**Background**

We build laser cutting cells for small and medium fabrication shops and sell them from a catalogue. Formed panels and tubes can't be trimmed on a flat-bed machine, so we need a six-axis robot arm with a fibre laser cutting head. Our own cabinet, which holds controller, servo amplifiers and laser source, stands beside it.

**Goals**

- Carry 20 kg at the tool flange, cutting head included, with its centre of gravity up to 100 mm ahead of the flange and 100 mm off its axis.
- Reach 1,811 mm from the base's turning axis to the wrist centre.
- Turn through at least 300° on the base, at 170°/s or more.
- Return to a point within ±0.1 mm at the nozzle.
- Keep the nozzle's distance over panels that bow by up to 10 mm either way.
- Let the operator change the optics' protective glass without tools.
- Sell for no more than €60,000, without cabinet and laser source.

**Constraints**

- 200 units a year.
- Total mass up to 600 kg. The machine stands on an ordinary concrete workshop floor, where it may be anchored, within 1.1 × 1.1 m.
- The cabinet supplies 200 V to the motors. Average draw is 1 kW.
- Protection to IP54, with cutting dust and spatter around the head.
- The laser delivers 1.5 kW at 1,070 nm through a water-cooled QBH fibre connector.
- Cutting gas at up to 20 bar and cooling water arrive in 6 mm hoses. Gas and water lines must not hang where they can catch on the work.
- The tool flange follows ISO 9409-1-63-4-M6, so that a customer can fit another tool.

---

**Holding 20 kg at full stretch**

The reach fixes the skeleton. I set the shoulder axis 150 mm ahead of the base axis, make the lower arm 790 mm long, and put the wrist centre 835 mm ahead of the elbow axis and 250 mm above it. Stretched out, that gives 150 + 790 + √(835² + 250²) = 1,811.6 mm.

The worst static case is this stretched arm, level, with the payload's centre √(200² + 100²) = 224 mm beyond the wrist centre, since the flange lies 100 mm ahead of it. I estimate 35 kg for the lower arm, 33 kg for the elbow and 22 kg for forearm and wrist. The shoulder, J2, then holds 9.81 × (35 × 0.40 + 33 × 0.90 + 22 × 1.48 + 20 × 1.89) = 1.12 kN m. The elbow, J3, holds about 0.40 kN m.

A spring balancer would let J2 have a smaller motor, but it adds pivots and bulk behind the shoulder. I choose a larger drive: 10 N m through a 153:1 cycloidal reducer at 80% gives 1.22 kN m, and the reducer is rated at 1.57. At J3, 4.2 N m × 141 × 0.8 gives 0.47 kN m. All six joint motors have spring-applied brakes, so the arm holds its pose without current: J2's brake bears 12 N m × 153 = 1.84 kN m.

That margin at J2 settles the arm's material. Iron weighs 2.7 times as much as aluminium, and 12 kg more at the elbow would already use up J2's reserve: 12 × 0.90 × 9.81 = 0.11 kN m. So all castings beyond the shoulder are of aluminium A356, which also helps the 1 kW average. The lower arm is a closed tube with 9 mm walls, and 13 mm on its outer face. If its two flanks alone carry J2's peak of 3.1 kN m, 117 mm apart, they see 3,100 / 0.117 / (9 × 100) = 29 N/mm², about half of what sand-cast A356 endures when hardened to T6. The windows for the cables are cut in the outer face and leave the flanks whole.

That peak would also tip a loose machine: the whole weight holds it down with at most 521 × 9.81 × 0.5 = 2.6 kN m. If I bolted the 343 mm foot straight to the floor, its bolts, 290 mm apart, would each pull about 5.3 kN. A 1,000 mm square plinth with anchors 880 mm apart brings this to 1.8 kN, or to 2.5 kN on one anchor if the pull runs along a diagonal. Using the full 1.1 m would add 49 kg of deck for little gain.

**A way for cables through J1, J4 and the wrist**

Cables on the outside of a wrist catch on the work, so I want a hole through these joints. A motor on the J1 axis would close it. I set that motor 114 mm aside, where a 24-tooth pinion drives a 90-tooth centre gear round a fixed cable tube. With the hollow 36:1 reducer the ratio is 135. The motor's 4,500 rpm allows 200°/s, and I rate the axis at 195.

For J4 to J6 I use bought hypoid sets instead of further cycloidal reducers, because the ring leaves room for a hollow spindle at J4, and for the J6 shaft at J5. J4 has a 56 mm bore. The passage through the wrist is 50 mm and narrows to 48 in its sleeve. Left at 50 to its mouth, it would give a tool 10 mm of play where the flange's standard has a 40 mm centring bore. So the flange has a lip, 8 mm deep, that closes the mouth to 40. The head's hoses lose nothing by it, as their way through the adapter is 32 mm wide. The J5 and J6 motors lie in the forearm, beside the passage, and a bevel pair turns the hollow flange. The load asks 44 N m of J4 and J5, which give 80 and 64, and 20 N m of J6, which gives 40.

Gas, water and the head's leads run through J4, the forearm and the wrist. The armoured fibre can't take the tight bend at J5. It leaves the forearm's mouth in a conduit of its own and reaches the top of the head in an open bow of about 130 mm radius. The motor harness starts at a panel behind the base, rises through J1, passes J2 and J3 in loops, and runs inside the lower arm. Fibre, gas and water arrive at brackets on the elbow, so no hose enters the base.

**A nozzle that follows the sheet**

The arm could correct the nozzle's height itself, but it would have to accelerate some 90 kg of links for each ripple. A short slide moves only the head and its saddle: one profile rail and a 10 × 2 ball screw, with ±12 mm of stroke and pins in polyurethane sleeves 2 mm beyond. A board beside the head reads the capacitance between nozzle and work.

The optics are 30 mm across, with 100 mm collimation and 150 mm focus. The cover glass sits in a drawer behind two thumb screws, and the cutting gas presses it against its seat. A flush front would give fingers little hold against the drag of the drawer's O-ring, so a pull stands out 12 mm between the screws, whose heads are only 2.5 mm high. It is milled in one piece with the drawer. The gas line needs its own hose and fittings rated at 25 bar; the water fittings bear only 10. A bellows covers the screw, and a steel shield covers the slide's lower end against spatter.

**Castings at 200 a year, and where the accuracy comes from**

Two hundred sets a year pay for sand patterns, but hardly for die-casting tools, and nobody can mill a closed arm from a block. The castings get 1.5° of draft and 3 mm of stock where they are machined. The base is cast iron. The turret is ductile iron because it takes the blows of the end stops. Where a link's whole load turns a corner, at the elbow's cheek and the wrist's lobe, the blend grows from 3 to 14 mm. Brackets and the lower arm's covers are laser-cut sheet.

The price decides how I reach the accuracy. Grinding every shoulder of every housing to a few microns would be dear. Instead, each hypoid ring stands on a shim that is ground to what its unit measures, between 0.7 and 1.3 mm. With 0.01 mm of backlash at J5's 42 mm tooth radius, the nozzle, 354 mm from the axis, can move 0.08 mm. The J6 bevel pair, shimmed to 0.04 mm, adds about 0.07 mm. J1 and J2 share one motor type, J5 and J6 another.

At J1 a hardened 20 mm dog meets an 18 mm blade of structural steel at about 172°. In a runaway the blade is meant to bend, and is then replaced. It takes up 770 J, but the stretched arm and its load, with some 189 kg m², carry ½ × 189 × 3.4² = 1.09 kJ at 195°/s. So the post needs a stronger blade.

**Building and servicing it**

The plinth is welded, milled and anchored first. The J1 reducer joins the turret on the bench; both go over the cable tube and are bolted from inside the base, which then goes on the plinth. J2, the lower arm, the elbow, the forearm and the wrist follow, the last as a finished unit with its motors. Slide and head come next, then harnesses and covers. Oil and grease plugs, sight glasses and the backup cells are reached from outside. Reamed gauge holes let a fitter reset the axes' zeros.

**What holds, and what I give up**

- Payload: not shown yet. J2 is tightest, with 1.12 of 1.22 kN m on estimated masses, so the links are still to be weighed. If they come out too heavy, J2 needs a stronger motor.
- Reach: met, 1,811 mm.
- Base rotation: met, 340° at 195°/s, where 300° and 170°/s are asked.
- Repeatability of ±0.1 mm: missed from both sides, to be tested from one. The backlash above uses up most of it if a point is approached from both sides, and the spur gears add to it, J1's alone about 0.13 mm at the nozzle at full reach. These three alone can make 0.08 + 0.07 + 0.13 = 0.28 mm where 0.2 is allowed, so the controller brings each joint to a point from the same side.
- Bowed panels: the stroke meets it, with ±12 mm; the height control is to be tested.
- Glass change without tools: to be tested. The two screws turn by hand and the pull gives fingers a hold, but the drag of the drawer's O-ring is still to be tried.
- Mass: met, at an estimated 521 of 600 kg.
- Floor: met in space, 1.0 × 1.0 m of 1.1 × 1.1 m. M16 anchors that bear the 2.5 kN in ordinary concrete are still to be chosen.
- Supply: 200 V met; the 1 kW average is to be tested.
- IP54: to be tested. Lip seals and O-rings close the joints, but the windows at the lower arm's two ends and the forearm's mouth stay open, so motors, plugs and cables there rely on their own seals. The slide's motor has none on its shaft, above a stool with open windows, and must get one.
- Laser connection: met in the QBH receiver, which is rated for 1.5 kW, but missed in the fibre's bend, as told below.
- Gas at 20 bar: hose and fittings meet it; the head is to be pressure-tested.
- Cooling water: by calculation 1.5 l/min takes 2.3 bar from the unions at the elbow through the head and back; the hoses from the cabinet add to that. Whether that flow cools plug and head enough is to be tested.
- Gas and water lines: missed. They run inside J4, the forearm and the hollow wrist, but lie open for some 230 mm between the forearm's mouth and the wrist, and for short lengths at the elbow and the head. From the cabinet to the elbow they come through the air, so the cell must carry them clear of the work, on an overhead boom. Its height, and the hoses' slack for J1's 340°, are still to be worked out. So are guards over the open lengths at the elbow and the head, which have to clear the lower arm's swing at J3 and the slide's stroke. At the wrist J5's swing leaves no room for one, so each cutting program would have to keep the work clear of the hoses' bow there. Whether the buyer accepts that is still to be asked.
- Tool flange: met, with its four threads, pin hole, 80 mm rim and 40 mm centring bore.
- Price: not costed. Sand castings, fitted shims and shared motors serve it, but the parts must be priced against the €60,000 before release.

The fibre is the weakest point. Fibre makers ask for 150 to 200 mm of bend radius in motion; the bow has about 130, and near the ends of J6 I estimate only 38. Cutting paths must keep away from there. A broken fibre lets out 1.5 kW, so the conduit must be longer, for a bow of 200 mm. The course of so wide a bow, clear of the arm and the work, is still to be worked out, and with it the angles of J5 and J6 that together bend it tighter, which the controller must bar. With J4 and J6 both at their ends, the hoses also twist more than is usual; the controller must hold the two turns together to what the hose's maker allows, a figure that I don't have yet. Where J6 turns the head's top toward the forearm, the controller stops J5 at 75°. The plinth takes the last 18° of J2's travel.

The model that follows doesn't have the fibre's wider bow, the boom, the guards, the stronger J1 blade and the slide motor's shaft seal yet. They hold up its release, and so do the angles of J5 and J6 that the controller must bar for the fibre's sake.

design.py (build123d, millimetres) builds the pieces and their assembly, and ends with product, the parts list, where each made piece names the folder of its shop programs. Its other words: bodies: what moves as one, the first standing still; joins: how the copies of a body hold; joints: a tree, each at 0 in the pose drawn; stops: copies that meet at the end of a range; couples: gears, screws, belts and cables; order: each copy with the way it comes from, and how far; show: about six seconds of the product at work; stands: false if it is held, hung or bolted down; mounted: what a wall, door or bench holds; slings: cloth or cord fast to two bodies; yearly: how many are made in a year; spec: the ratings, loads, sizes and flows of such a product; drives: what moves each axis; tools: tool points with their payload; harnesses: wires and cables with their ends, holds and runs, cut to length; tolerances: datums, sizes and fits that matter, by piece. Part 1 of 6:

FILE: design.py
"""Six-axis fibre laser robot: a hollow-wrist arm of 20 kg and 1,811 mm on a plinth, with a laser head on a height slide.

Each link is drawn in its own frame: x forward, y to the robot's left (the motor side), z up.
The controller and the laser source stand in a cabinet of their own, which is left out.
"""
import math
from contextlib import contextmanager
from functools import cache, partial
from typing import NamedTuple

from build123d import *


# ---------------------------------------------------------------- Axes and pose
J2_X, J2_Z = 150, 525
ARM_LENGTH = 790
J4_Z = 250
J5_X = 835
FLANGE_X = 100
ARM_LEAN, FOREARM_DIP, WRIST_DIP = 45, 4, 31  # degrees back from upright, below level, and below the forearm
TOOL_DIP = FOREARM_DIP + WRIST_DIP
HEAD_TURN = 90  # degrees that J6 stands from its middle, where the head lies across the wrist
J2_AT, J4_AT, J5_AT = (J2_X, J2_Z), (0, J4_Z), (J5_X, 0)

# ---------------------------------------------------------------- Shop standards
DRAFT = 1.5  # degrees, on all patterns
STOCK = 3  # on cast faces that are machined
BLEND = 3  # in cast corners
ROOT_BLEND = 14  # in those through which a link's whole load passes
LEAD_IN = 0.5
PLAY = 0.04  # off the diameter of every pilot
GRIP = 0.02  # interference of a bearing ring that is pressed
NIP = 0.2  # by which a clamped bearing ring stands out of its seat
PRELOAD = 0.02  # by which the inner rings of the bevel shaft's bearings are drawn together
SHIM = 0.5  # shims are drawn at the middle of their set, 0.1 to 0.9
FITTED, FITTED_BLANK = 1, 1.5  # fitting shims are ground within 0.005 to what each unit measures, 0.7 to 1.3
PITCH = {3: 0.5, 4: 0.7, 5: 0.8, 6: 1, 8: 1.25, 10: 1.5, 12: 1.75, 16: 2, 20: 2.5}
CLEAR = {3: 3.4, 4: 4.5, 5: 5.5, 6: 6.6, 8: 9, 10: 11, 12: 13.5, 16: 18}
COUNTERBORE = {3: 6.5, 4: 8, 5: 9.5, 6: 11, 8: 15, 10: 17.5, 12: 20, 16: 26}


def circle_of(count, across, at=(0, 0), first=0, step=None):
    """Spots on a bolt circle."""
    return at_angles([first + k * (step or 360 / count) for k in range(count)], across, at)


def at_angles(angles, across, at=(0, 0)):
    return [(at[0] + across / 2 * math.cos(math.radians(a)), at[1] + across / 2 * math.sin(math.radians(a))) for a in angles]


def grid_of(firsts, seconds):
    return [(a, b) for a in firsts for b in seconds]


def both(size):
    return -size, size


# ---------------------------------------------------------------- Bought drives
class Motor(NamedTuple):
    """An AC servo motor: flange on z = 0, shaft up, body and encoder cap below."""
    frame: float
    length: float
    cap: tuple  # width, height, length
    pilot: float
    circle: float
    screw: int
    flange: float
    shaft: float
    shoulder: float
    reach: float
    key: tuple  # width, height, length, depth in the shaft
    end_screw: int


MAIN_MOTOR = Motor(130, 202, (84, 92, 35), 110, 145, 8, 14, 24, 8, 56, (8, 7, 32, 4), 6)
ELBOW_MOTOR = Motor(130, 132, (84, 92, 35), 110, 145, 8, 14, 19, 8, 38, (6, 6, 20, 3.5), 6)
ROLL_MOTOR = Motor(80, 108, (56, 56, 24), 70, 90, 5, 8, 14, 6, 30, (5, 5, 16, 3), 4)
WRIST_MOTOR = Motor(60, 112, (56, 56, 24), 50, 70, 5, 8, 9, 5, 25, (3, 3, 16, 1.8), 3)
SLIDE_MOTOR = Motor(60, 76, (60, 60, 20), 50, 70, 5, 8, 9, 5, 25, (3, 3, 16, 1.8), 3)
PILOT_HEIGHT = 3
SOCKET_OUT, SOCKET_APART, SOCKET_BACK = 80, 15, 34  # angled sockets of the 130 frame: off the axis, to each side, from the body's end


class Reducer(NamedTuple):
    """A cycloidal reducer: its case seats on z = 0, its carrier faces the arm at z = face."""
    across: float
    flange: float
    pilot: float
    spigot: float
    case_circle: float
    case_screw: int
    case_count: int
    carrier: float
    face: float
    arm_circle: float
    arm_screw: int
    arm_count: int
    gear: float
    motor: Motor
    motor_z: float


J2_REDUCER = Reducer(236, 32, 190, 25, 214, 10, 12, 170, 40, 132, 12, 10, 40, MAIN_MOTOR, -57)
J3_REDUCER = Reducer(166, 22, 130, 16, 149, 6, 16, 112, 28, 84, 10, 8, 32, ELBOW_MOTOR, -34)

# ---------------------------------------------------------------- Plinth
PLINTH, PLINTH_HEIGHT, PLINTH_CORNER = 1000, 95, 30
SKIRT_WALL, DECK_THICK, RIB_THICK = 8, 30, 20
RELIEF_LENGTH, RELIEF_HEIGHT, RELIEF_SLOPE = 570, 24, 32
RIB_APART, RIB_HEIGHT, SEAM, SKIRT_GAP = 400, 40, 1, 0.1
# Four M16 floor anchors go through feet under the deck. The capped wells over them take washer, nut and a 24 mm socket
ANCHORS, PLINTH_FOOT, ANCHOR_WELL = grid_of(both(440), both(440)), 60, 40
EYEBOLTS, EYEBOLT = grid_of(both(370), both(370)), 20  # plugged threads for DIN 580 eyebolts, 860 kg each at 45 degrees
DRAIN_AT, DRAIN = (0, -100), 12  # lets condensate out of the base
DECK_SEAT = 1  # depth of the robot's seat, which is milled after welding

# ---------------------------------------------------------------- Base and J1
FOOT, FOOT_THICK, FOOT_SEAT = 343, 24, 21
FOOT_BOLTS = grid_of(both(145), both(145))
JACK_SCREWS, FOOT_DOWELS = grid_of(both(112), both(158)), grid_of((158,), both(112))
BASE_TOP, BASE_WALL, BASE_ROOF = 250, 16, 218
BOX_HALF, BOX_TOP, BOX_FACE = 92, 230, -172
FOAM, FOAM_SQUEEZED = 6, 4  # the panel's gasket
PANEL_X = BOX_FACE - FOAM_SQUEEZED
PANEL_THICK, PANEL_HALF, PANEL_Z = 3, 86, (38, 222)
PANEL_SCREWS = grid_of(both(77), (48, 130, 212))
POWER_AT, SIGNAL_AT, BATTERY_AT, BOARD_AT, CLIP_POST_AT = (-46, 144), (-51, 71), (30, 104), (24, 172), (-16, 112)
EARTH_STUDS, BASE_EARTH_AT, BASE_EARTH_X = grid_of((-16,), (140, 88)), (32, 63), -158
POWER_SCREWS, BATTERY_SCREWS, BATTERY_BOARD, BATTERY_BOARD_HOLES = grid_of(both(16), both(51.5)), grid_of(both(33), both(33)), (76, 40), grid_of(both(34), both(16))
HEAD_SOCKET_AT, LID_SCREWS, LID_GAP = (-19, 68), grid_of((0,), both(25)), 0.8
CLIP_POST, STANDOFF, BOARD_THICK = 76, 8, 1.6
J1_ACROSS, J1_TOP, J1_PILOT, J1_CARRIER, J1_SEAT, J1_SEAT_RING = 236, 314, 190, 170, 245, 110
J1_MOTOR_ANGLE, J1_MOTOR_Z = 84, 388
# The 100C reducer has even rings of 9 M12 in its carrier and 14 M10 in its case. All go in from below; the place under the J1 pinion stays empty
J1_CARRIER_BOLTS, J1_CARRIER_HEADS = circle_of(9, 138), BASE_ROOF + 2
J1_CASE_HOLES, J1_CASE_HEADS, J1_NECK = circle_of(14, 214, first=J1_MOTOR_ANGLE), 282, 194
J1_CASE_BOLTS = J1_CASE_HOLES[1:]
TURRET_TOOLING = [J1_CASE_HOLES[k] for k in (3, 6, 8)]  # these threads are drilled through, for the screws that hold the turret on the mill
TUBE_OUT, TUBE_BORE, TUBE_FLANGE, TUBE_TOP, TUBE_GROOVE = 60, 53, 90, 379, 234
TUBE_SCREWS = circle_of(4, 76, first=45)
STOP_RADIUS, STOP_SEAT, STOP_FOOT, STOP_TOP, STOP_BLADE = 143, 227, 22, J1_TOP - 2, 18
STOP_BOLTS, DOG_AT, DOG, DOG_LENGTH, DOG_SUNK, DOG_GRIP = grid_of((-STOP_RADIUS,), both(29)), (138, 0), 20, 70, 46, 0.04
J1_MODULE, J1_PINION_TEETH, J1_GEAR_TEETH, J1_GEAR_Z = 2, 24, 90, (332, 348)
J1_GEAR_SCREWS = circle_of(6, 102)
J1_BEARING_Z, J1_SEAL_Z = 351, 366
J1_MOTOR_AT, = at_angles([J1_MOTOR_ANGLE], J1_MODULE * (J1_PINION_TEETH + J1_GEAR_TEETH))

# ---------------------------------------------------------------- Turret and lower arm
TURRET_RADIUS, TURRET_PARTING, DRUM_RADIUS, J2_SEAT = 160, -20, 119, -57
RISER_SCREWS = grid_of((-24, 12), (38,))
LOOP_SCREWS, LOOP_SEAT, DISC_CLIP_AT = grid_of((-2, 30), (-129,)), 363, (-88, -96)
SHOULDER_HUB, ELBOW_END, ARM_EDGE, ARM_WALL = 114, 83, 9, 9
# The beam is flat on all four sides. Its stations: along the arm, the half width or the face's y, and the radius there
ARM_FLANK = [(225, 63, 120), (680, 60, 40)]
ARM_OUTER = [(-20, -167, 60), (205, -239, 100), (695, -245, 20), (790, -184, 30)]
ARM_INNER = [(125, -96, 100), (235, -116, 300), (640, -148, 60), (695, -132, 40)]
SHOULDER_FACE, SHOULDER_FLOOR, SHOULDER_LID, SHOULDER_CUP, SHOULDER_COVER = -92, -115, -152, 160, 188
ELBOW_FACE, ELBOW_FLOOR, ELBOW_LID, ELBOW_CUP, ELBOW_COVER = -128, -147, -174, 108, 134
SHOULDER_COVER_SCREWS, ELBOW_COVER_SCREWS = circle_of(4, 174, first=45), circle_of(4, 121, first=45)
# The arm is a closed tube; the harness goes in and out by a window at each end, and is clipped through a hand hole
ARM_WINDOWS, WINDOW_HALF, ARM_COVER_Y, ARM_COVER_HALF, ARM_COVER_ENDS = [(112, 235), (395, 465), (615, 730)], 28, -238, 42, (380, 480)
ARM_COVER_SCREWS = grid_of(both(35), (392, 468))
ARM_CLIP_X, ARM_CLIP_Y = 16, -202
ARM_CLIPS = [(164, ARM_CLIP_Y), (430, -199), (686, ARM_CLIP_Y)]  # along the arm, and the seat
ARM_POSTS, ARM_EARTH_AT = [((ARM_CLIP_X - 9, z + more), y) for (z, y), more in zip(ARM_CLIPS, (7, 0, 0))], (ARM_CLIP_X, 179)
CLAMP_RING = 5  # hard rings spread the load of the reducers' screws on the aluminium
BUFFER_AT, BUFFER, BUFFER_CORE, BUFFER_SEAT, BUFFER_BOSS = (0, 180), 40, 34, 24, 44
ARM_RIBS = [*((seat + 15, z) for (_, z), seat in ARM_POSTS), (SHOULDER_FACE - 32, BUFFER_AT[1])]
ARM_LUG, ARM_LUG_REACH = ((-122, -98), (183, 207)), 56  # the cast lug beside the buffer
COVER_THICK, BRACKET_THICK = 2, 4

# ---------------------------------------------------------------- Elbow and J4
J3_SEAT, J3_MOTOR_Y, ELBOW_HUB = -104, -70, 86
BARREL_HALF, BARREL_TOP, BARREL_REAR, BARREL_CREASE, BARREL_FRONT = 87, 89, 112, 218, 258
ELBOW_ROWS = [  # height; rear, crease and front; right and left side; their bevels toward the front; radius of the bevels and of the left rear corner
    (88, 114, 186, 218, -86, 110, 12, 34, 28, 40), (126, 114, 186, 218, -86, 109, 12, 34, 28, 40), (146, 112, 188, 219, -87, 93, 13, 24, 26, 24),
    (166, 109, 198, 232, -87, 87, 22, 24, 22, 10), (186, 107, 212, 262, -87, 87, 42, 42, 14, 5), (216, 107, 218, 263, -87, 87, 16, 16, 10, 4),
    (282, 107, 218, 263, -87, 87, 15, 15, 10, 4), (294, 107, 218, 263, -81, 81, 20, 20, 10, 4), (322, 107, 218, 263, -53, 53, 20, 20, 10, 4),
    (342, 107, 200, 222, -33, 33, 8, 8, 10, 4)]
TRUNK_CORNER = 116, 93  # where the trunk's back and floor stand on the cheek
J4_CHAMBER, J4_BORE, J4_FRONT_BEARING, J4_REAR_BEARING, J4_RING_X = 146, 56, 229, 124, 150
J4_NOSE, J4_TAIL_TRACK, J4_RING_BORE, J4_RING_WEB = 105, 62, 72, 4  # the seals' tracks, and the ring's bore and half web
J4_CAP, J4_CAP_SCREWS = 172, circle_of(8, 160, first=22.5)
J4_RING_SCREWS, FOREARM_BOLTS = circle_of(8, 86), circle_of(8, 80, first=22.5)
SPUR_TEETH, J4_MODULE, WRIST_MODULE = (20, 30), 1.5, 1
J4_PINION_AT = (166, 36)
J4_MOTOR_AT = (J4_PINION_AT[0], J4_PINION_AT[1] + J4_MODULE * sum(SPUR_TEETH) / 2)
J4_CASE_Z, J4_PLATE_Z, J4_SPUR_ROOF, J4_PINION_SEAT = 97, 84.5, 123.5, 170.5
J4_PLATE_SCREWS, J4_PLATE_DOWELS = grid_of((125, 207), (0, 60)), grid_of((125, 207), (24,))
PINION_BEARING = PINION_SHAFT, PINION_BORE, PINION_WIDTH = 15, 35, 11  # 7202 B
TAIL_SEAT, TAIL_WIDTH, TAIL_FLOAT = 28, 7, 2  # 61902, and the room behind its outer ring
LOCK_THREAD, LOCK_PITCH, LOCK_DEPTH = 36, 1.5, 6.5  # the ring that holds each pair of them
LUG_AT, LUG_TURN, LUG_KNOB, LUG_HALF, LUG_FACE, LUG_SEAT, J3_BUFFER_AT = (138, 108), 65, (0, 62), 8, 10, 13, (92, 85)
LUG_SCREWS = grid_of((-48, -28), (0,))
LUG_TAPS = [at for x, _ in LUG_SCREWS for at in at_angles([LUG_TURN], 2 * x, LUG_AT)]
GUARD_THICK, GUARD_FRONT, GUARD_REAR, GUARD_SIDES, GUARD_BOTTOM = 3, 218, 95, (-24, 126), -58
GUARD_SCREWS, GUARD_NOTCH, GUARD_NOTCH_Z = grid_of((182, 198), (90,)), (-9, 13), 62
SUPPORT_SCREWS, FIBRE_SCREWS = grid_of(both(20), (-58,)), grid_of(both(16), (58,))
SUPPLY_FACE, SUPPLY_SCREWS = 2 - BARREL_HALF, grid_of((144,), (J4_Z + 27, J4_Z - 27))
HOSE, UNION_THREAD, UNION_HOLE = 6, 14, 14.4

# ---------------------------------------------------------------- Forearm and wrist
FOREARM_REAR, FOREARM_FLOOR, FOREARM_MOUTH, FOREARM_WALL, MOUTH = 262, 276, 615, 6, 104
FOREARM_ROWS = [  # along the forearm, left and right side, half height, left and right bevel
    (256, 66, -68, 66, 38, 36), (285, 66, -72, 66, 38, 34), (345, 66, -114, 67, 39, 11), (560, 66, -114, 70, 42, 11), (588, 65, -120, 70, 42, 11), (622, 64, -120, 70, 42, 11)]
HATCH_Y, HATCH_X, HATCH_HALF, HATCH_DEPTH = -110, (348, 580), 58, 17
HATCH_SCREWS = grid_of((365, 431, 497, 563), both(51))
CASE_X, CASE_FLANGE, CASE_OUTER, CASE_INNER, CASE_BOSS, CASE_RADIUS, CASE_WAIST = 625.5, 654, -118, -62, -48, 68, 51
CASE_BOLTS, CASE_DOWELS = grid_of((-109, -22), both(59.5)), grid_of((-110,), both(49.5))
FOREARM_CLIP_AT, FOREARM_CLIP_Y = (384, -30), -62
J5_SHAFT_AT, J6_SHAFT_AT, J5_MOTOR_AT, J6_MOTOR_AT = (-90, 24), (-93, -24), (-66, 31), (-69, -31)
SPUR_FLOOR, PINION_SEAT, WRIST_PLATE_SCREWS = 649.5, 772.5, grid_of((-26,), both(45)) + grid_of((-78,), both(62))
J5_CHAMBER, J5_BEARING_Y, J5_RETAINER_Y, J6_RING_Y = 116, -58, -71, -97
J5_RETAINER_SCREWS, GEAR_COVER_SCREWS = circle_of(8, 106, first=22.5), circle_of(8, 126, first=22.5)
J5_RING_BORE, J5_RING_WEB, J5_RING_SCREWS, HUB_SCREWS = 41, 6, circle_of(8, 50), circle_of(7, 78, first=51, step=43)
# The bevel shaft runs in a 7004 A behind its pinion and a 7003 A, back to back; J6's peak puts 2.8 kN on the first, which bears 6.2 at rest
FRONT_BEARING = FRONT_JOURNAL, FRONT_SEAT, FRONT_WIDTH = 20, 42, 12
REAR_BEARING = REAR_JOURNAL, REAR_SEAT, REAR_WIDTH = 17, 35, 10
HUB_BORE = 30
WRIST_RADIUS, WRIST_REAR, WRIST_FRONT, WRIST_SIDE, WRIST_LOBE, HUB_PILOT = 60, 12, 79, -47, 47, 66
LOBE_CORNER, LOBE_BLEND_HALF = (10.5, -26), 41  # where the lobe meets the wrist's back
PASSAGE, J6_BEARING_X, J6_CAP_X = 50, 66, 91
J6_REAR_SEAL, J6_SEAL_X, J6_GREASE_PORT = (PASSAGE, 58, 4), 16, (52, 0)
J6_CAP_SCREWS, BEVEL_SCREWS = circle_of(8, 110, first=22.5), circle_of(8, 61, first=22.5)
BEVEL_MODULE, BEVEL_TEETH, BEVEL_FACE = 2.5, (24, 32), 9  # stub teeth
BEVEL_BACKLASH = 0.008  # in modules, off each gear: the pair is shimmed to 0.04 mm, 3.4 minutes at the flange
TOOL_FLANGE, TOOL_SCREWS, TOOL_PIN = 80, circle_of(4, 63, first=45), circle_of(1, 63, first=90)  # ISO 9409-1-63-4-M6
TOOL_BORE, TOOL_BORE_DEPTH = 40, 8  # its centring bore, in a lip that closes the passage's mouth

# ---------------------------------------------------------------- Mastering
# J1 is at zero when a pin drops through the turret into the base. The other axes have a reamed hole on each side, which a
# bridge gauge enters with the lower arm upright, the forearm level and the wrist straight; at J6 the second is the flange's.
J1_GAUGE_AT, J1_GAUGE, GAUGE = (-90, 90), 8, 6

# ---------------------------------------------------------------- Slide and laser head (from the flange's centre, level as posed)
ADAPTER, ADAPTER_THICK, WEDGE_HALF, WEDGE_REACH = 100, 12, 16, 40
# The head's hoses and cables come through the hollow wrist and the adapter, and leave the wedge by a notch
ADAPTER_BORE, WEDGE_NOTCH, WEDGE_FOOT, WEDGE_BOLTS = 32, 38, -54, grid_of(both(10), both(26))
SLIDE_BACK, SLIDE_FLOOR, SLIDE_FRONT, SLIDE_HALF, SLIDE_Z, STROKE = 62, 72, 95, 45, (-98, 47), 12
SLIDE_SCREWS, RAIL_SCREWS, CARRIAGE_Z, CARRIAGE_LENGTH = grid_of(both(9), (-28, 14)), grid_of((0,), (-78, -38, 2)), -40, 58.8
CARRIAGE_SCREWS = grid_of(both(12.5), (CARRIAGE_Z - 12.5, CARRIAGE_Z + 12.5))
# Two pins in polyurethane sleeves stand in notches of the saddle, and meet their ends OVERRUN past the stroke
SLIDE_STOPS, SLIDE_PIN, SLIDE_BUFFER, OVERRUN = grid_of(both(24), (CARRIAGE_Z,)), 8, 14, 2
SADDLE_X, SADDLE_HALF, SADDLE_Z, SCREW_AT = (88, 140), 30, (-91, 18), (107, 0)
SLIDE_ROOF = SADDLE_Z[1] + STROKE + OVERRUN + 3
SHIELD_SCREWS = grid_of((SLIDE_BACK + 5,), both(30))
NUT_SCREWS, SUPPORT_UNIT_SCREWS = at_angles((60, 120, 240, 300), 27, SCREW_AT), circle_of(4, 35, SCREW_AT, 45)
BELLOWS_CUFF, BELLOWS_FOOT, BELLOWS_TOP, BELLOWS_SCREWS, BELLOWS_HEADS = 13.2, 2, 3, grid_of(SCREW_AT[:1], both(19)), 60
STOOL_HALF, STOOL_FLOOR, STOOL_TOP, STOOL_SCREWS = 31, 65, 119, grid_of((82.5,), both(22))
SLIDE_CLIP_AT, SLIDE_CLIP_LEAN = (84, 22), 25
BEAM_AT, HEAD_HALF, HEAD_Z, HEAD_END, HEAD_SCREWS = (164, 0), 24, (-91, 42), -102, grid_of(both(19.5), (-48, -20))
HEAD_FRONT = BEAM_AT[0] + HEAD_HALF
BARREL_TOP_Z, RECEIVER_END, CONE_END, CERAMIC_END, NOZZLE_TIP = 72, 130, -176, -184, -198
OPTIC, GLASS_THICK, LENS_EDGE, SILICA, FIBRE_END = 30, 5, 3, 1.45, 92
COLLIMATOR, FOCUS_LENS = (100, 1.9), (150, 1.26)  # focal length and crown


def back_focus(focal, crown):
    return focal - (LENS_EDGE + crown) / SILICA


# With the focus ring at its middle the fibre ends in the collimator's focus, and the beam meets 1 under the nozzle
COLLIMATOR_Z = round(FIBRE_END - back_focus(*COLLIMATOR), 1)
FOCUS_LENS_Z = round(NOZZLE_TIP - 1 + back_focus(*FOCUS_LENS) + GLASS_THICK * (1 - 1 / SILICA), 1)
# A turn of the ring lifts the fibre by 1.5 and the focus by 3.4, a tick by 0.2
FOCUS_TRAVEL, FOCUS_THREAD, FOCUS_PITCH, FOCUS_RING_TOP, FOCUS_TICKS = 2.5, 36, 1.5, 55, 17
BARREL_NOSE, BARREL_FOOT, BARREL_LOCK_Z, LENS_RING_Z = 33, 14, 32, 8
# The cover glass lies in a drawer that is flush with the front, but for its pull
DRAWER_Z, DRAWER_HALF, DRAWER_HEIGHT, DRAWER_FACE, DRAWER_SEAT, GLASS_SEAL = -71, 21, 12, 3, HEAD_FRONT - 3.8, 2.35
DRAWER_FLOOR, DRAWER_ROOF = DRAWER_Z - DRAWER_HEIGHT / 2, DRAWER_Z + DRAWER_HEIGHT / 2
DRAWER_SCREWS = [(way * 11, DRAWER_Z + way * 10.5) for way in both(1)]
# Four set screws shift the nozzle holder's flange, to centre the nozzle on the beam
CENTRING, HOLDER_FLANGE, HOLDER_NECK, HOLDER_SEAT, CENTRING_Z = 1, 36, 30, -99, -95
CENTRING_BOLTS = grid_of((BEAM_AT[0] - 17.5, BEAM_AT[0] + 17.5), both(17.5))
GAS_PORT, WATER_PORTS = (BEAM_AT[0], -84), grid_of(BEAM_AT[:1], (-4, 22))
SENSOR_AT, SENSOR_BOARD, SENSOR_BOARD_HOLES, SENSOR_COVER, SENSOR_COVER_SCREWS = (119, -47), (30, 44), [(-11, 18), (11, -18)], (40, 84, 20), [(-14, -37), (14, 37)]


def moved(spots, by):
    return [(a + by[0], b + by[1]) for a, b in spots]


# ================================================================ Sketches and features
WAYS = {"+X": (1, 0, 0), "-X": (-1, 0, 0), "+Y": (0, 1, 0), "-Y": (0, -1, 0), "+Z": (0, 0, 1), "-Z": (0, 0, -1)}
ON_FLOOR = (Align.CENTER, Align.CENTER, Align.MIN)


def point(way, at, level):
    """The point at that level along an axis; at holds the other two coordinates."""
    xyz = list(at)
    xyz.insert("XYZ".index(way[-1]), level)
    return tuple(xyz)


def spot(way, at, level, turn=0):
    """A place whose z points that way."""
    return Plane(point(way, at, level), x_dir=(0, 1, 0) if way[1] == "X" else (1, 0, 0), z_dir=WAYS[way]).location * Rot(0, 0, turn)


def across(axis, level):
    """The sketch plane at that level of an axis, spanned by the other two in their order."""
    return {"X": Plane.YZ.offset(level), "Y": Plane.XZ.offset(-level), "Z": Plane.XY.offset(level)}[axis]


def corners(points, inset=0):
    """Corners (a, b) or (a, b, radius), moved in by inset, as start, middle, end and signed radius of their arcs."""
    turning = math.copysign(1, sum(p[0] * q[1] - q[0] * p[1] for p, q in zip(points, points[1:] + points[:1])))
    found = []
    for before, here, after in zip(points[-1:] + points[:-1], points, points[1:] + points[:1]):
        come, go = (Vector(here[:2]) - Vector(before[:2])).normalized(), (Vector(after[:2]) - Vector(here[:2])).normalized()
        bend = math.atan2(come.cross(go).Z, come.dot(go))
        left = Vector(-come.Y - go.Y, come.X + go.X).normalized()
        tip = Vector(here[:2]) + left * (turning * inset / math.cos(bend / 2))
        radius = max(here[2] - inset * turning * math.copysign(1, bend), 1 if inset else 0) if len(here) > 2 else 0
        run = radius * math.tan(abs(bend) / 2)
        found.append((tip - come * run, tip + left * math.copysign(radius / math.cos(bend / 2) - radius, bend), tip + go * run, math.copysign(radius, bend)))
    return found


def outline(points, inset=0):
    arcs, edges = corners(points, inset), []
    for (start, middle, end, radius), following in zip(arcs, arcs[1:] + arcs[:1]):
        if radius:
            edges.append(Edge.make_three_point_arc(start, middle, end))
        if (following[0] - end).length > 1e-6:
            edges.append(Edge.make_line(end, following[0]))
    return Face(Wire(edges))


def oblong(firsts, seconds, radius=0):
    (a0, a1), (b0, b1) = sorted(firsts), sorted(seconds)
    return [(a, b, radius) if radius else (a, b) for a, b in ((a0, b0), (a1, b0), (a1, b1), (a0, b1))]


def pin_slot(d, at):
    """A slot along the second axis, for a pin that only clocks a piece."""
    return oblong((at[0] - d / 2, at[0] + d / 2), (at[1] - d / 2 - 1, at[1] + d / 2 + 1), d / 2)


def octagon(width, height, bevel, radius=2):
    a, b = width / 2, height / 2
    half = [(a, bevel - b), (a, b - bevel), (a - bevel, b), (bevel - a, b)]
    return [(way * u, way * v, radius) for way in (1, -1) for u, v in half]


def prism(axis, points, start, end):
    """An outline pushed along an axis from one level to another."""
    return Solid.extrude(across(axis, start) * outline(points), point(axis, (0, 0), end - start))


def slab(axis, points, parting, *ends):
    """A body of a pattern: an outline at the parting, drafted toward each end, given as (level, edge radius)."""
    with BuildPart() as drafted:
        for level, radius in ends:
            with BuildPart() as half:
                shrunk = abs(level - parting) * math.tan(math.radians(DRAFT))
                loft([across(axis, parting) * outline(points), across(axis, level) * outline(points, shrunk)], ruled=True)
                if radius:
                    fillet([e for e in half.edges() if abs(tuple(e.center())["XYZ".index(axis)] - level) < 0.01], radius)
    return drafted.part


def half_section(profile):
    """Half the section of a round piece, from corners (diameter, z) or (diameter, z, radius), to revolve about z."""
    return Plane.XZ * outline([(p[0] / 2, *p[1:]) for p in profile])


def spun(profile, place=Location()):
    return place * Solid.revolve(half_section(profile), 360, Axis.Z)


def broken(profile):
    """A turned profile in which a third number chamfers that corner."""
    found = []
    for before, here, after in zip(profile[-1:] + profile[:-1], profile, profile[1:] + profile[:1]):
        for other in (before, after) if len(here) > 2 else ():
            share = here[2] / math.hypot((other[0] - here[0]) / 2, other[1] - here[1])
            found.append((here[0] + (other[0] - here[0]) * share, here[1] + (other[1] - here[1]) * share))
        found += [here] if len(here) == 2 else []
    return found


# Machined features. A piece lists them under the side that the tool comes from; levels and spots are in the piece's coordinates.
class Skim(NamedTuple):
    """A face milled flat."""
    level: float
    firsts: tuple
    seconds: tuple
    stock: float = 8

    def solids(self, way):
        return [prism(way[1], oblong(self.firsts, self.seconds), self.level, self.level + sum(WAYS[way]) * self.stock)]


class Pocket(NamedTuple):
    """lead chamfers its mouth."""
    points: list
    mouth: float
    floor: float
    lead: float = 0

    def solids(self, way):
        room = [prism(way[1], self.points, self.floor, self.mouth)]
        if self.lead:
            rims = [(self.mouth, -self.lead), (self.mouth - sum(WAYS[way]) * self.lead, 0)]
            room.append(Solid.make_loft([(across(way[1], level) * outline(self.points, inset)).outer_wire() for level, inset in rims], ruled=True))
        return room


class Groove(NamedTuple):
    """An O-ring's groove, whose middle lies land outside an outline."""
    points: list
    land: float
    width: float
    mouth: float
    floor: float

    def solids(self, way):
        band = outline(self.points, -self.land - self.width / 2) - outline(self.points, self.width / 2 - self.land)
        return [Solid.extrude(across(way[1], self.mouth) * band.face(), point(way, (0, 0), self.floor - self.mouth))]


class Ticks(NamedTuple):
    """Engraved lines between two diameters."""
    diameters: tuple
    angles: list
    mouth: float
    at: tuple = (0, 0)
    width: float = 1
    depth: float = 0.3

    def solids(self, way):
        line = oblong([(d + side) / 2 for d, side in zip(self.diameters, both(self.width))], both(self.width / 2), self.width / 2)
        return [spot(way, self.at, self.mouth, angle) * prism("Z", line, -self.depth, 0) for angle in self.angles]


class Bore(NamedTuple):
    """A round seat; cored is the hole that is there already; a fit has a lead-in."""
    d: float
    mouth: float
    floor: float
    at: tuple = (0, 0)
    cored: float = 0
    fit: bool = False

    def solids(self, way):
        depth = abs(self.mouth - self.floor)
        rim = [(self.d, -LEAD_IN), (self.d + 2 * LEAD_IN, 0)] if self.fit else [(self.d, 0)]
        return [spun([(0, -depth), (self.d, -depth), *rim, (0, 0)], spot(way, self.at, self.mouth))]


class BackFace(Bore):
    """A seat behind a wall, cut through the hole in it."""


class Holes(NamedTuple):
    """Holes that go through, or flat ones: counterbores and spot faces."""
    d: float
    mouth: float
    floor: float
    spots: list
    flat: bool = False

    def solids(self, way):
        return [spot(way, at, self.floor) * Solid.make_cylinder(self.d / 2, abs(self.mouth - self.floor)) for at in self.spots]


class Dimples(Holes):
    """Blind holes that end in a twist drill's point."""

    def solids(self, way):
        depth = abs(self.mouth - self.floor)
        return [spun([(0, 0), (self.d, 0), (self.d, -depth), (0, -depth - 0.3 * self.d)], spot(way, at, self.mouth)) for at in self.spots]


class Dowels(NamedTuple):
    """Reamed holes; blind ones are drilled a little deeper."""
    d: float
    mouth: float
    depth: float
    spots: list
    through: bool = False

    def solids(self, way):
        tip = [(self.d - 0.2, -self.depth), (self.d - 0.2, -self.depth - 1), (0, -self.depth - 1 - (self.d - 0.2) / 2 * math.tan(math.radians(20)))]
        return [spun([(0, 0), (self.d, 0), (self.d, -self.depth), *([(0, -self.depth)] if self.through else tip)], spot(way, at, self.mouth)) for at in self.spots]


class Taps(NamedTuple):
    """Tapped holes; blind ones are drilled three pitches deeper than the thread, or as deep as drilled says."""
    size: float
    mouth: float
    depth: float
    spots: list
    through: bool = False
    fine: float = 0
    drilled: float = 0

    @property
    def pitch(self):
        return self.fine or PITCH[self.size]

    @property
    def core(self):
        return round(self.size - self.pitch + 0.01, 1)

    @property
    def bottom(self):
        return self.drilled or self.depth + 3 * self.pitch

    def solids(self, way):
        tip = [(self.core, -self.depth), (self.core, -self.bottom), (0, -self.bottom - self.core / 2 * math.tan(math.radians(20)))]
        profile = [(0, 0), (self.size, 0), (self.size, -self.depth), *([(0, -self.depth)] if self.through else tip)]
        return [spun(profile, spot(way, at, self.mouth)) for at in self.spots]


def gauge_hole(skin, seat, at, depth=8, through=False):
    """A mastering hole in a spot face on a cast skin."""
    return [Holes(GAUGE + 4, skin, seat, [at], flat=True), Dowels(GAUGE, seat, depth, [at], through)]


def cuts(machining):
    return [solid for way, features in machining.items() for feature in features for solid in feature.solids(way)]


def sunk(size, mouth, seat, floor, spots):
    """Counterbored holes for cap screws."""
    return [Holes(COUNTERBORE[size], mouth, seat, spots, flat=True), Holes(CLEAR[size], seat, floor, spots)]


def tangent_corner(centre, radius, way, to):
    """The corner that rounds a hub on the second axis: from its end, which lies that way, to a tangent through a point."""
    reach, angle = math.hypot(to[0], to[1] - centre), math.atan2(way * (to[1] - centre), to[0])
    touch = angle + math.acos(radius / reach)
    return radius * math.tan((math.pi / 2 - touch) / 2), centre + way * radius, radius


def flowing(rows, count):
    """Rows at even steps, on curves that pass through the given ones and never overshoot them."""
    steps = [math.hypot(b[0] - a[0], max(abs(v - u) for u, v in zip(a[1:], b[1:]))) for a, b in zip(rows, rows[1:])]
    rates = [[(v - u) / h for u, v in zip(a, b)] for a, b, h in zip(rows, rows[1:], steps)]
    slopes = [rates[0], *([2 * p * q / (p + q) if p * q > 0 else 0 for p, q in zip(a, b)] for a, b in zip(rates, rates[1:])), rates[-1]]
    found = []
    for i in range(count):
        s, k = i * sum(steps) / (count - 1), 0
        while k < len(steps) - 1 and s > steps[k]:
            s, k = s - steps[k], k + 1
        t, h = s / steps[k], steps[k]
        found.append([(1 + 2 * t) * (1 - t) ** 2 * a + t * (1 - t) ** 2 * h * p + t * t * (3 - 2 * t) * b + t * t * (t - 1) * h * q
                      for a, b, p, q in zip(rows[k], rows[k + 1], slopes[k], slopes[k + 1])])
    return found


# ================================================================ Castings
# Each has its outer body with machining stock, the rooms that cores leave in it, and its machining.
def connector_box():
    """It runs on past the panel's seat, as the print of the core that forms this face."""
    return slab("Z", oblong((BOX_FACE - 45, -60), both(BOX_HALF + 6), 8), -STOCK, (BOX_TOP, 5))


@cache
def base_body():
    with BuildPart() as body:
        add(slab("Z", oblong(both(FOOT / 2), both(FOOT / 2), 22), -STOCK, (FOOT_THICK, 4)))
        with BuildPart() as column:
            loft([across("Z", 10) * outline(oblong(both(149), both(149), 108)), across("Z", BASE_TOP + STOCK) * outline(oblong(both(127), both(127), 94))], ruled=True)
            fillet(column.edges().group_by(Axis.Z)[-1], 12)
        fillet([e for e in body.edges() if abs(e.center().Z - FOOT_THICK) < 0.01 and max(abs(e.center().X), abs(e.center().Y)) < 150], 10)
        add(connector_box().split(across("X", BOX_FACE)))
    return body.part


PANEL_WINDOW, GASKET_WINDOW = oblong(both(70), (54, 206), 12), oblong(both(68), (56, 204), 12)


@cache
def base_room():
    with BuildPart() as room:
        low, high = 152 - BASE_WALL, 130 - BASE_WALL
        loft([across("Z", -23) * outline(oblong(both(low), both(low), 99)), across("Z", BASE_ROOF) * outline(oblong(both(high), both(high), 85))], ruled=True)
        fillet(room.edges().group_by(Axis.Z)[-1], 14)
        add(spun([(0, 200), (TUBE_OUT - 6, 200), (TUBE_OUT - 10, BASE_TOP + 25), (0, BASE_TOP + 25)]))
        add(prism("X", PANEL_WINDOW, BOX_FACE - 20, -90))
        y, z = BASE_EARTH_AT  # lug for the earth screw
        add(prism("X", oblong((y - 12, y + 12), (z - 20, z + 7), 6), BASE_EARTH_X, BASE_EARTH_X + 22), mode=Mode.SUBTRACT)
        add(connector_box().split(across("X", BOX_FACE), Keep.BOTTOM))
    return room.part


FOOT_SLOT = Pocket(pin_slot(12, FOOT_DOWELS[1]), 0, 12)
# J1's grease goes in at the turret, passes down through the reducer, and leaves by the base's roof, between two of the carrier's screws
J1_OUTLET, J1_OUTLET_MOUTH, J1_OUTLET_Y = (-11, (BASE_ROOF + J1_SEAT) / 2), -130, -45
J1_OUTLET_WELL = Holes(8, J1_SEAT, J1_OUTLET[1], [(J1_OUTLET[0], J1_OUTLET_Y)])
BASE_MACHINING = {
    "-Z": [Skim(0, (-178, 175), both(178), 6), Holes(CLEAR[16], 0, FOOT_THICK + 2, FOOT_BOLTS), Taps(8, 0, FOOT_THICK, JACK_SCREWS, through=True),
           Dowels(12, 0, 12, FOOT_DOWELS[:1]), FOOT_SLOT],
    "+Z": [Skim(BASE_TOP, both(130), both(130), STOCK),
           Bore(J1_CARRIER, BASE_TOP, J1_SEAT, cored=48, fit=True), Bore(TUBE_OUT, J1_SEAT, BASE_ROOF - 2, cored=48, fit=True),
           Holes(34, FOOT_THICK + 4, FOOT_SEAT, FOOT_BOLTS, flat=True), Pocket(oblong((-STOP_RADIUS - 14, 13.5 - STOP_RADIUS), both(53), 9), BOX_TOP + 2, STOP_SEAT),
           Holes(CLEAR[12], J1_SEAT, BASE_ROOF, J1_CARRIER_BOLTS), Taps(5, J1_SEAT, 10, TUBE_SCREWS),
           Taps(12, STOP_SEAT, 23, STOP_BOLTS, through=True), Dowels(J1_GAUGE, BASE_TOP, 10, [J1_GAUGE_AT])],
    "-Y": [Taps(10, J1_OUTLET_MOUTH, 12, [J1_OUTLET], fine=1, drilled=J1_OUTLET_Y - J1_OUTLET_MOUTH + 3)],
    "-X": [Taps(5, BOX_FACE, 11, PANEL_SCREWS), Taps(5, BASE_EARTH_X, 12, [BASE_EARTH_AT])]}
BASE_SPOT_FACES = Holes(24, BASE_ROOF - 1, J1_CARRIER_HEADS, J1_CARRIER_BOLTS, flat=True)


def make_base():
    with BuildPart() as base:
        add(base_body())
        add(base_room(), mode=Mode.SUBTRACT)
        add(cuts(BASE_MACHINING) + BASE_SPOT_FACES.solids("-Z") + J1_OUTLET_WELL.solids("+Z"), mode=Mode.SUBTRACT)
    return base.part


DRUM_REAR, DRUM_TOP = J2_X - DRUM_RADIUS, J2_Z + DRUM_RADIUS
TURRET_TOE = {TURRET_PARTING: 189, 10: 181, 40: 166, 70: 149, 100: 131}  # the foot of its face, at each y: it sweeps round into the disc's rim


def turret_side(y):
    """The turret's outline: up from the disc, along a tangent to the drum, over it, and down the web behind."""
    toe = TURRET_TOE[max(y, TURRET_PARTING)]
    x, z, radius = tangent_corner(J2_Z, DRUM_RADIUS, 1, (toe - J2_X, 366))
    return [(toe, 308), (toe, 366, 40), (J2_X + x, z, radius), (DRUM_REAR, DRUM_TOP, DRUM_RADIUS - 1), (DRUM_REAR, 462, 30), (-90, 462, 24), (-104, 322), (60, 322), (70, 308)]


def turret_face(y):
    return across("Y", y) * outline(turret_side(y), abs(y - TURRET_PARTING) * math.tan(math.radians(DRAFT)))


@cache
def turret_body():
    top = DRUM_TOP
    with BuildPart() as body:
        loft([turret_face(y) for y in TURRET_TOE])
        loft([turret_face(y) for y in (TURRET_PARTING, J2_SEAT - STOCK)], ruled=True)
        # The J2 motor lies behind a shield, which runs down to the disc
        x, z, radius = tangent_corner(J2_Z, DRUM_RADIUS - 15, 1, (120 - J2_X, 374))
        bay = [(-120, 290), (120, 290), (120, 374, 30), (J2_X + x, z, radius), (J2_X - 30, z), (J2_X - 50, top + 20), (-120, top + 20)]
        add(slab("Y", bay, 101, (STOCK, 0)), mode=Mode.SUBTRACT)
        add(prism("X", [(-16, top + 2), (56, 598, 30), (76, 515, 90), (80, 366), (80, 300), (110, 300), (110, top + 2)], -130, 290), mode=Mode.SUBTRACT)
        add(prism("Z", [(88, 7), (44, -16, 20), (26, -38, 20), (-130, -38), (-130, 7)], 300, 680), mode=Mode.SUBTRACT)  # way for the harness
        with BuildPart():  # disc
            revolve(half_section([(0, 300), (2 * TURRET_RADIUS, 300), (2 * TURRET_RADIUS, 348, 5), (296, 352, 4), (290, 372), (0, 372)]), Axis.Z)
            add(prism("X", [(-170, 311.5), (TURRET_PARTING, 308.3), (170, 312), (170, 365), (TURRET_PARTING, 369.5), (-170, 365.5)], -170, 170), mode=Mode.INTERSECT)
        add(slab("Y", oblong((-164, -120), (308.5, 372), 6), TURRET_PARTING, (-48, 5), (28, 5)))  # rear lug
        add(slab("Y", oblong((-58, 80), (340, 394), 5), TURRET_PARTING, (-52, 0), (122, 4)))  # gear hump
        with BuildPart():  # J1 motor pad
            add(slab("Y", oblong((-60, 84), (361, 396), 7), TURRET_PARTING, (-46, 0), (181, 0)))
            add(prism("Z", [(-66, -60), (90, -60), (77, 179, 12), (-53, 179, 12)], 350, 400), mode=Mode.INTERSECT)
        add(spun([(0, 345), (76, 345), (76, 382), (0, 382)], Pos(*J1_MOTOR_AT) * Rot(0, 0, -90)))
        add(slab("Y", [(105, 309.5, 8), (187.5, 309.5, 6), (187.5, 401, 8), (105, 401, 8)], -50, (-76, 4)))  # J2 stop, forward
        add(slab("Y", oblong((-46, -4), (428, 459), 6), -50, (-84, 4)))  # J2 stop, backward
        fillet(body.edges(Select.NEW), BLEND)
    return body.part


@cache
def turret_room():
    with BuildPart() as room:
        revolve(half_section([(0, 270), (J1_PILOT - 6, 270), (J1_PILOT - 6, J1_BEARING_Z - STOCK, 4), (56, J1_BEARING_Z - STOCK, 4), (56, 380), (0, 380)]), Axis.Z)
        # The foot of the face is hollow from below, on both sides of the stop dog
        add(slab("Y", oblong((60, 178), (270, 311), 4), TURRET_PARTING, (-64, 0), (62, 0)))
        for plan, roof in ((oblong((122, 172), (-58, -19), 9), 386), ([(122, 19, 9), (162, 19, 7), (143, 58, 7), (122, 58, 7)], 364)):
            add(slab("Z", plan, 300, (roof, 4)))
    return room.part


@cache
def turret_hollow():
    """The reducer's recess, which the pattern draws by itself."""
    return spun([(0, 0), (J2_REDUCER.pilot - 6, 0), (J2_REDUCER.pilot - 9, -29, 5), (0, -29)], spot("-Y", J2_AT, J2_SEAT - STOCK - 1))


MAIN_MOTOR_SCREWS = dict(count=4, across=MAIN_MOTOR.circle, first=45)
J1_PORT, J2_PORTS = (11, 334), circle_of(2, 164, J2_AT, 90)  # each reducer's grease has an inlet and an outlet
TURRET_MACHINING = {
    "-Z": [Skim(J1_TOP, (-168, 192), both(164), 6),
           Bore(J1_PILOT, J1_TOP, J1_BEARING_Z, cored=52, fit=True), Bore(100, J1_BEARING_Z, J1_BEARING_Z + 10.3, cored=52, fit=True),
           Bore(93, J1_BEARING_Z + 10.3, J1_SEAL_Z - 2, cored=52), Bore(80, J1_SEAL_Z - 2, J1_SEAL_Z + 8, cored=52, fit=True), Bore(TUBE_OUT + 3, J1_SEAL_Z + 8, 398),
           Holes(8.5, J1_TOP, 372, TURRET_TOOLING), Taps(10, J1_TOP, 20, J1_CASE_BOLTS), Dowels(DOG, J1_TOP, DOG_SUNK, [DOG_AT]), Dowels(J1_GAUGE, J1_TOP, 20, [J1_GAUGE_AT], through=True)],
    "+Z": [Skim(J1_MOTOR_Z, (-62, 86), (44, 184), 9), Pocket(oblong((-85, 34), (8, 62), 11), 397, J1_MOTOR_Z),
           Pocket(oblong((-18, 46), (-165, -117), 11), 369, LOOP_SEAT), Bore(46, 369, LOOP_SEAT, (-94, -102)),
           Bore(MAIN_MOTOR.pilot, J1_MOTOR_Z, J1_MOTOR_Z - 5, J1_MOTOR_AT, fit=True), Bore(58, J1_MOTOR_Z - 5, 321, J1_MOTOR_AT),
           Taps(8, J1_MOTOR_Z, 13, circle_of(at=J1_MOTOR_AT, **MAIN_MOTOR_SCREWS)), Taps(6, J1_MOTOR_Z, 9, RISER_SCREWS, drilled=11.5), Taps(6, LOOP_SEAT, 12, LOOP_SCREWS), Taps(5, LOOP_SEAT, 12, [DISC_CLIP_AT]),
           Holes(J1_GAUGE + 2, 369, J1_TOP + 20, [J1_GAUGE_AT], flat=True), *gauge_hole(DRUM_TOP + 1, DRUM_TOP - 2, (J2_X, -42))],
    "-Y": [Bore(J2_REDUCER.across + 8, J2_SEAT - STOCK - 1, J2_SEAT, J2_AT, cored=170),
           Bore(J2_REDUCER.pilot, J2_SEAT, J2_SEAT + 28, J2_AT, fit=True), Bore(MAIN_MOTOR.pilot, J2_SEAT + 28, STOCK + 1, J2_AT),
           Taps(10, J2_SEAT, 17, circle_of(J2_REDUCER.case_count, J2_REDUCER.case_circle, J2_AT, 15))],
    "+Y": [Bore(194, STOCK + 1, 0, J2_AT, cored=106), Taps(8, 0, 14, circle_of(at=J2_AT, **MAIN_MOTOR_SCREWS)), Taps(10, 0, 10, J2_PORTS, fine=1, drilled=31)],
    "-X": [Holes(20, -166, -161, [J1_PORT], flat=True), Taps(10, -161, 10, [J1_PORT], fine=1, drilled=69)]}


def make_turret():
    with BuildPart() as turret:
        add(turret_body())
        add([turret_room(), turret_hollow()], mode=Mode.SUBTRACT)
        add(cuts(TURRET_MACHINING), mode=Mode.SUBTRACT)
    return turret.part


J3_AT = (0, ARM_LENGTH)


def arm_beam(wall, back, edge):
    """The arm's flat-sided body, or with walls the room in it: its side view cut by its front view, which is drafted from the parting at x = 0."""
    flank = [(half, z, radius) for z, half, radius in ARM_FLANK]
    flank = [tangent_corner(0, SHOULDER_HUB, -1, flank[0]), *flank, tangent_corner(ARM_LENGTH, ELBOW_END, 1, flank[-1])]
    outer, inner = ([(stations[0][1] + inset, -150), *((y + inset, z, radius) for z, y, radius in stations), (stations[-1][1] + inset, 900)]
                    for stations, inset in ((ARM_OUTER, back), (ARM_INNER, -wall)))
    with BuildPart() as beam:
        extrude(across("Y", 0) * outline(flank + [(-x, z, radius) for x, z, radius in flank[::-1]], wall), 300, dir=WAYS["-Y"])
        add(slab("X", outer + inner[::-1], 0, *((x, 0) for x in both(SHOULDER_HUB + 10))), mode=Mode.INTERSECT)
        flanks = [face for face in beam.faces() if abs(face.normal_at().Y) < 0.01]
        fillet([e for face in flanks for e in face.edges() if abs((e % 0.5).Y) < 0.9], edge)
    return beam.part

def arm_boss(at, face, d):
    """A boss on the arm's inner face, with drafted stock on it."""
    roof = prism("Z", [(-120, face - 40), (-120, face + 1.5), (0, face + 4), (120, face + 1.5), (120, face - 40)], at[1] - d, at[1] + d)
    return spun([(0, 6), (d - 2, 6), (d + 26, -32), (0, -32)], spot("+Y", at, face)) & roof


@cache
def arm_body():
    with BuildPart() as body:
        add(arm_beam(0, 0, ARM_EDGE))
        for hub in (arm_boss((0, 0), SHOULDER_FACE, 196), arm_boss(J3_AT, ELBOW_FACE, 134)):
            add(hub)
            fillet(body.edges(Select.NEW), 5)
        add(arm_boss(BUFFER_AT, SHOULDER_FACE, BUFFER + 4))
        add(slab("X", oblong(*ARM_LUG, 9), 0, (ARM_LUG_REACH, 6)))
    return body.part


@cache
def arm_room():
    with BuildPart() as room:
        add(arm_beam(ARM_WALL, ARM_WALL + 4, 6))
        add(slab("X", oblong((-300, 0), (78, 728)), 0, (-120, 0), (120, 0)), mode=Mode.INTERSECT)
        for at, cover in (((0, 0), SHOULDER_COVER), (J3_AT, ELBOW_COVER)):  # the hubs' walls
            add(Holes(cover + 2 * ARM_WALL, 0, -300, [at]).solids("+Y"), mode=Mode.SUBTRACT)
        add([slab("Y", oblong(both(WINDOW_HALF), ends, 20), -275, (-176, 0)) for ends in ARM_WINDOWS])
        for at, seat in ARM_POSTS:  # seats for the clips
            add(spun([(0, 0), (36, 0, 3), (34, -34, 3), (0, -34)], spot("-Y", at, seat - STOCK, 90)), mode=Mode.SUBTRACT)
        for y, z in ARM_RIBS:  # which carry and feed the bosses from the front wall
            add(prism("X", oblong((y - 12, y + 12), (z - 13, z + 13), 6), 6, 100), mode=Mode.SUBTRACT)
        add(spun([(0, 0), (36, 0), (32, BUFFER_BOSS, 8), (0, BUFFER_BOSS)], spot("-Y", BUFFER_AT, SHOULDER_FACE, 90)), mode=Mode.SUBTRACT)  # boss for the stop's screw
    return room.part


def arm_cups():
    return [spun([(0, 0), (d - 8, 0, 4), (d - 3, 95), (0, 95)], spot("-Y", at, floor - STOCK, 90))
            for at, d, floor in (((0, 0), SHOULDER_CUP, SHOULDER_FLOOR), (J3_AT, ELBOW_CUP, ELBOW_FLOOR))]


J2_FACE, J3_FACE = J2_SEAT - J2_REDUCER.face, J3_SEAT - J3_REDUCER.face
SHOULDER_BOLTS = circle_of(J2_REDUCER.arm_count, J2_REDUCER.arm_circle)
ELBOW_BOLTS = circle_of(J3_REDUCER.arm_count, J3_REDUCER.arm_circle, J3_AT)
ELBOW_LID_SCREWS = moved(ELBOW_COVER_SCREWS, J3_AT)
# The holes by which the raw casting is screwed to the machine, sunk from both sides
SHOULDER_TOOLING, ELBOW_TOOLING = grid_of(both(42), (0,)), grid_of(both(22), (ARM_LENGTH,))
ARM_TOOLING = {
    "+Y": [Dimples(13, SHOULDER_FACE + 6, J2_FACE - 5, SHOULDER_TOOLING), Dimples(13, ELBOW_FACE + 4, J3_FACE - 5, ELBOW_TOOLING),
           Holes(CLEAR[6], SHOULDER_FACE + 6, SHOULDER_FLOOR - 4, SHOULDER_TOOLING), Holes(CLEAR[6], ELBOW_FACE + 4, ELBOW_FLOOR - 4, ELBOW_TOOLING)],
    "-Y": [Dimples(13, SHOULDER_FLOOR - STOCK, SHOULDER_FLOOR + 5, SHOULDER_TOOLING), Dimples(13, ELBOW_FLOOR - STOCK, ELBOW_FLOOR + 5, ELBOW_TOOLING)]}
ARM_MACHINING = {
    "+Y": [Skim(SHOULDER_FACE, both(105), (-105, 210), 6), Skim(ELBOW_FACE, both(75), (ARM_LENGTH - 75, ARM_LENGTH + 75), 4),
           Bore(J2_REDUCER.carrier, SHOULDER_FACE, J2_FACE, fit=True), Bore(J3_REDUCER.carrier, ELBOW_FACE, J3_FACE, J3_AT, fit=True),
           Holes(CLEAR[12], J2_FACE, SHOULDER_FLOOR - STOCK, SHOULDER_BOLTS), Holes(CLEAR[10], J3_FACE, ELBOW_FLOOR - STOCK, ELBOW_BOLTS),
           Taps(16, SHOULDER_FACE, 29.5, [BUFFER_AT]), *gauge_hole(-96, -100, (0, 135), 12, True), *gauge_hole(-131, -135.5, (0, ARM_LENGTH - 100))],
    "-Y": [Pocket(oblong(both(ARM_COVER_HALF + 1), [z + more for z, more in zip(ARM_COVER_ENDS, both(1))], 11), ARM_COVER_Y - 5, ARM_COVER_Y),
           Bore(SHOULDER_COVER + 2, -205, SHOULDER_LID, cored=SHOULDER_CUP - 12), Bore(SHOULDER_CUP, SHOULDER_LID, SHOULDER_FLOOR),
           Bore(ELBOW_COVER + 2, -229, ELBOW_LID, J3_AT, cored=ELBOW_CUP - 12), Bore(ELBOW_CUP, ELBOW_LID, ELBOW_FLOOR, J3_AT),
           *(Bore(38, seat - STOCK - 1, seat, at) for at, seat in ARM_POSTS),
           Taps(5, SHOULDER_LID, 10, SHOULDER_COVER_SCREWS), Taps(5, ELBOW_LID, 10, ELBOW_LID_SCREWS),
           Taps(5, ARM_COVER_Y, 12, ARM_COVER_SCREWS, through=True), *(Taps(5, seat, 12, [(ARM_CLIP_X, z)]) for z, seat in ARM_CLIPS),
           Taps(5, ARM_CLIP_Y, 12, [ARM_EARTH_AT])]}


def make_lower_arm():
    with BuildPart() as arm:
        add(arm_body())
        add([arm_room(), *arm_cups()], mode=Mode.SUBTRACT)
        add(cuts(ARM_MACHINING) + cuts(ARM_TOOLING), mode=Mode.SUBTRACT)
    return arm.part


ELBOW_CHEEK = [(-ELBOW_HUB, -ELBOW_HUB, ELBOW_HUB), (30, -ELBOW_HUB, ELBOW_HUB), (130, -44, 50), (186, 80, 60), (190, 170, 20), (122, 170, 20), (50, ELBOW_HUB, 60), (-ELBOW_HUB, ELBOW_HUB, ELBOW_HUB)]


def elbow_section(z, rear, crease, front, right, left, right_bevel, left_bevel, radius, heel):
    """A level section of the elbow's trunk, drafted both ways from the parting at y = 0."""
    lean = math.tan(math.radians(DRAFT))
    sides = [[(rear + lean * abs(y), y, corner), (crease, y, radius), (front - lean * abs(y), y - math.copysign(bevel, y), radius)]
             for y, bevel, corner in ((right, right_bevel, 4), (left, left_bevel, heel))]
    return across("Z", z) * outline([(rear, 0), *sides[0], (front, 0), *sides[1][::-1]])


@cache
def elbow_body():
    with BuildPart() as body:
        loft([elbow_section(*row) for row in flowing(ELBOW_ROWS, 40)])
        low, high = J4_CASE_Z - 6, J4_Z + BARREL_TOP
        add(prism("X", [(-120, low + 3), (0, low), (120, low + 3), (120, high - 4), (0, high), (-120, high - 4)], 90, 280), mode=Mode.INTERSECT)
        with BuildPart():  # the cheek's inner face sweeps round into the trunk's back and floor
            add(slab("Y", ELBOW_CHEEK, 0, (J3_SEAT - STOCK, 0)))
            face, (back, floor) = J3_MOTOR_Y + STOCK, TRUNK_CORNER
            add(prism("Z", [(-100, -120), (-100, face), (back, face, ROOT_BLEND), (back, -40), (200, -40), (200, -120)], -100, 200), mode=Mode.INTERSECT)
            add(prism("X", [(-120, -100), (face, -100), (face, floor, ROOT_BLEND), (-40, floor), (-40, 200), (-120, 200)], -100, 200), mode=Mode.INTERSECT)
        add(slab("Y", oblong((124, 172), (168, 280), 14), 40, (BARREL_HALF + 5, 3)))  # equipment pad
        fillet(body.edges(Select.NEW), BLEND)
        add(slab("Y", oblong((180, 212), (320, J4_Z + BARREL_TOP + 4), 5), 0, (-16, 4), (16, 4)))  # filler boss
        fillet(body.edges(Select.NEW), BLEND)
    return body.part


J4_SPUR_POCKET = [(133, 11, 7), (199, 11, 7), (199, 48, 12), (187, 64, 12), (187, 95, 20), (145, 95, 20), (145, 64, 12), (133, 48, 12)]


@cache
def elbow_room():
    with BuildPart() as room:
        add(spun([(0, 75), (J4_CHAMBER - 6, 75), (J4_CHAMBER - 6, 197, 5), (110, 197, 4), (110, 295), (0, 295)], spot("+X", J4_AT, 0, 90)))
        add(prism("X", oblong((-70, 8), (118, 166), 10), 100, 201))  # the neck is open behind
        add(slab("Y", oblong((128, 204), (70, J4_CASE_Z - STOCK), 2), 0, (100, 0)))  # print under the spur gears' chamber
        extrude(across("Z", 90) * outline(J4_SPUR_POCKET, STOCK), J4_SPUR_ROOF - STOCK - 90, dir=WAYS["+Z"])
        add(spun([(0, 110), (28, 110), (28, J4_PINION_SEAT - STOCK), (17, J4_PINION_SEAT - STOCK), (17, 205), (0, 205)], Pos(*J4_PINION_AT)))
    return room.part


J4_FILLER, J4_SIGHT, PAD_FACE = (196, 0), (184, J4_Z), BARREL_HALF + 3  # the oil's level is read on the far side
J4_CAP_TAPS = moved(J4_CAP_SCREWS, J4_AT)
J3_PORTS, J3_PORT_SEAT = {"-X": (-80, 0), "-Z": (0, -80)}, 5 - ELBOW_HUB


def lock_taps(mouth, spots):
    return Taps(LOCK_THREAD, mouth, LOCK_DEPTH + 2, spots, fine=LOCK_PITCH, drilled=LOCK_DEPTH + 3)
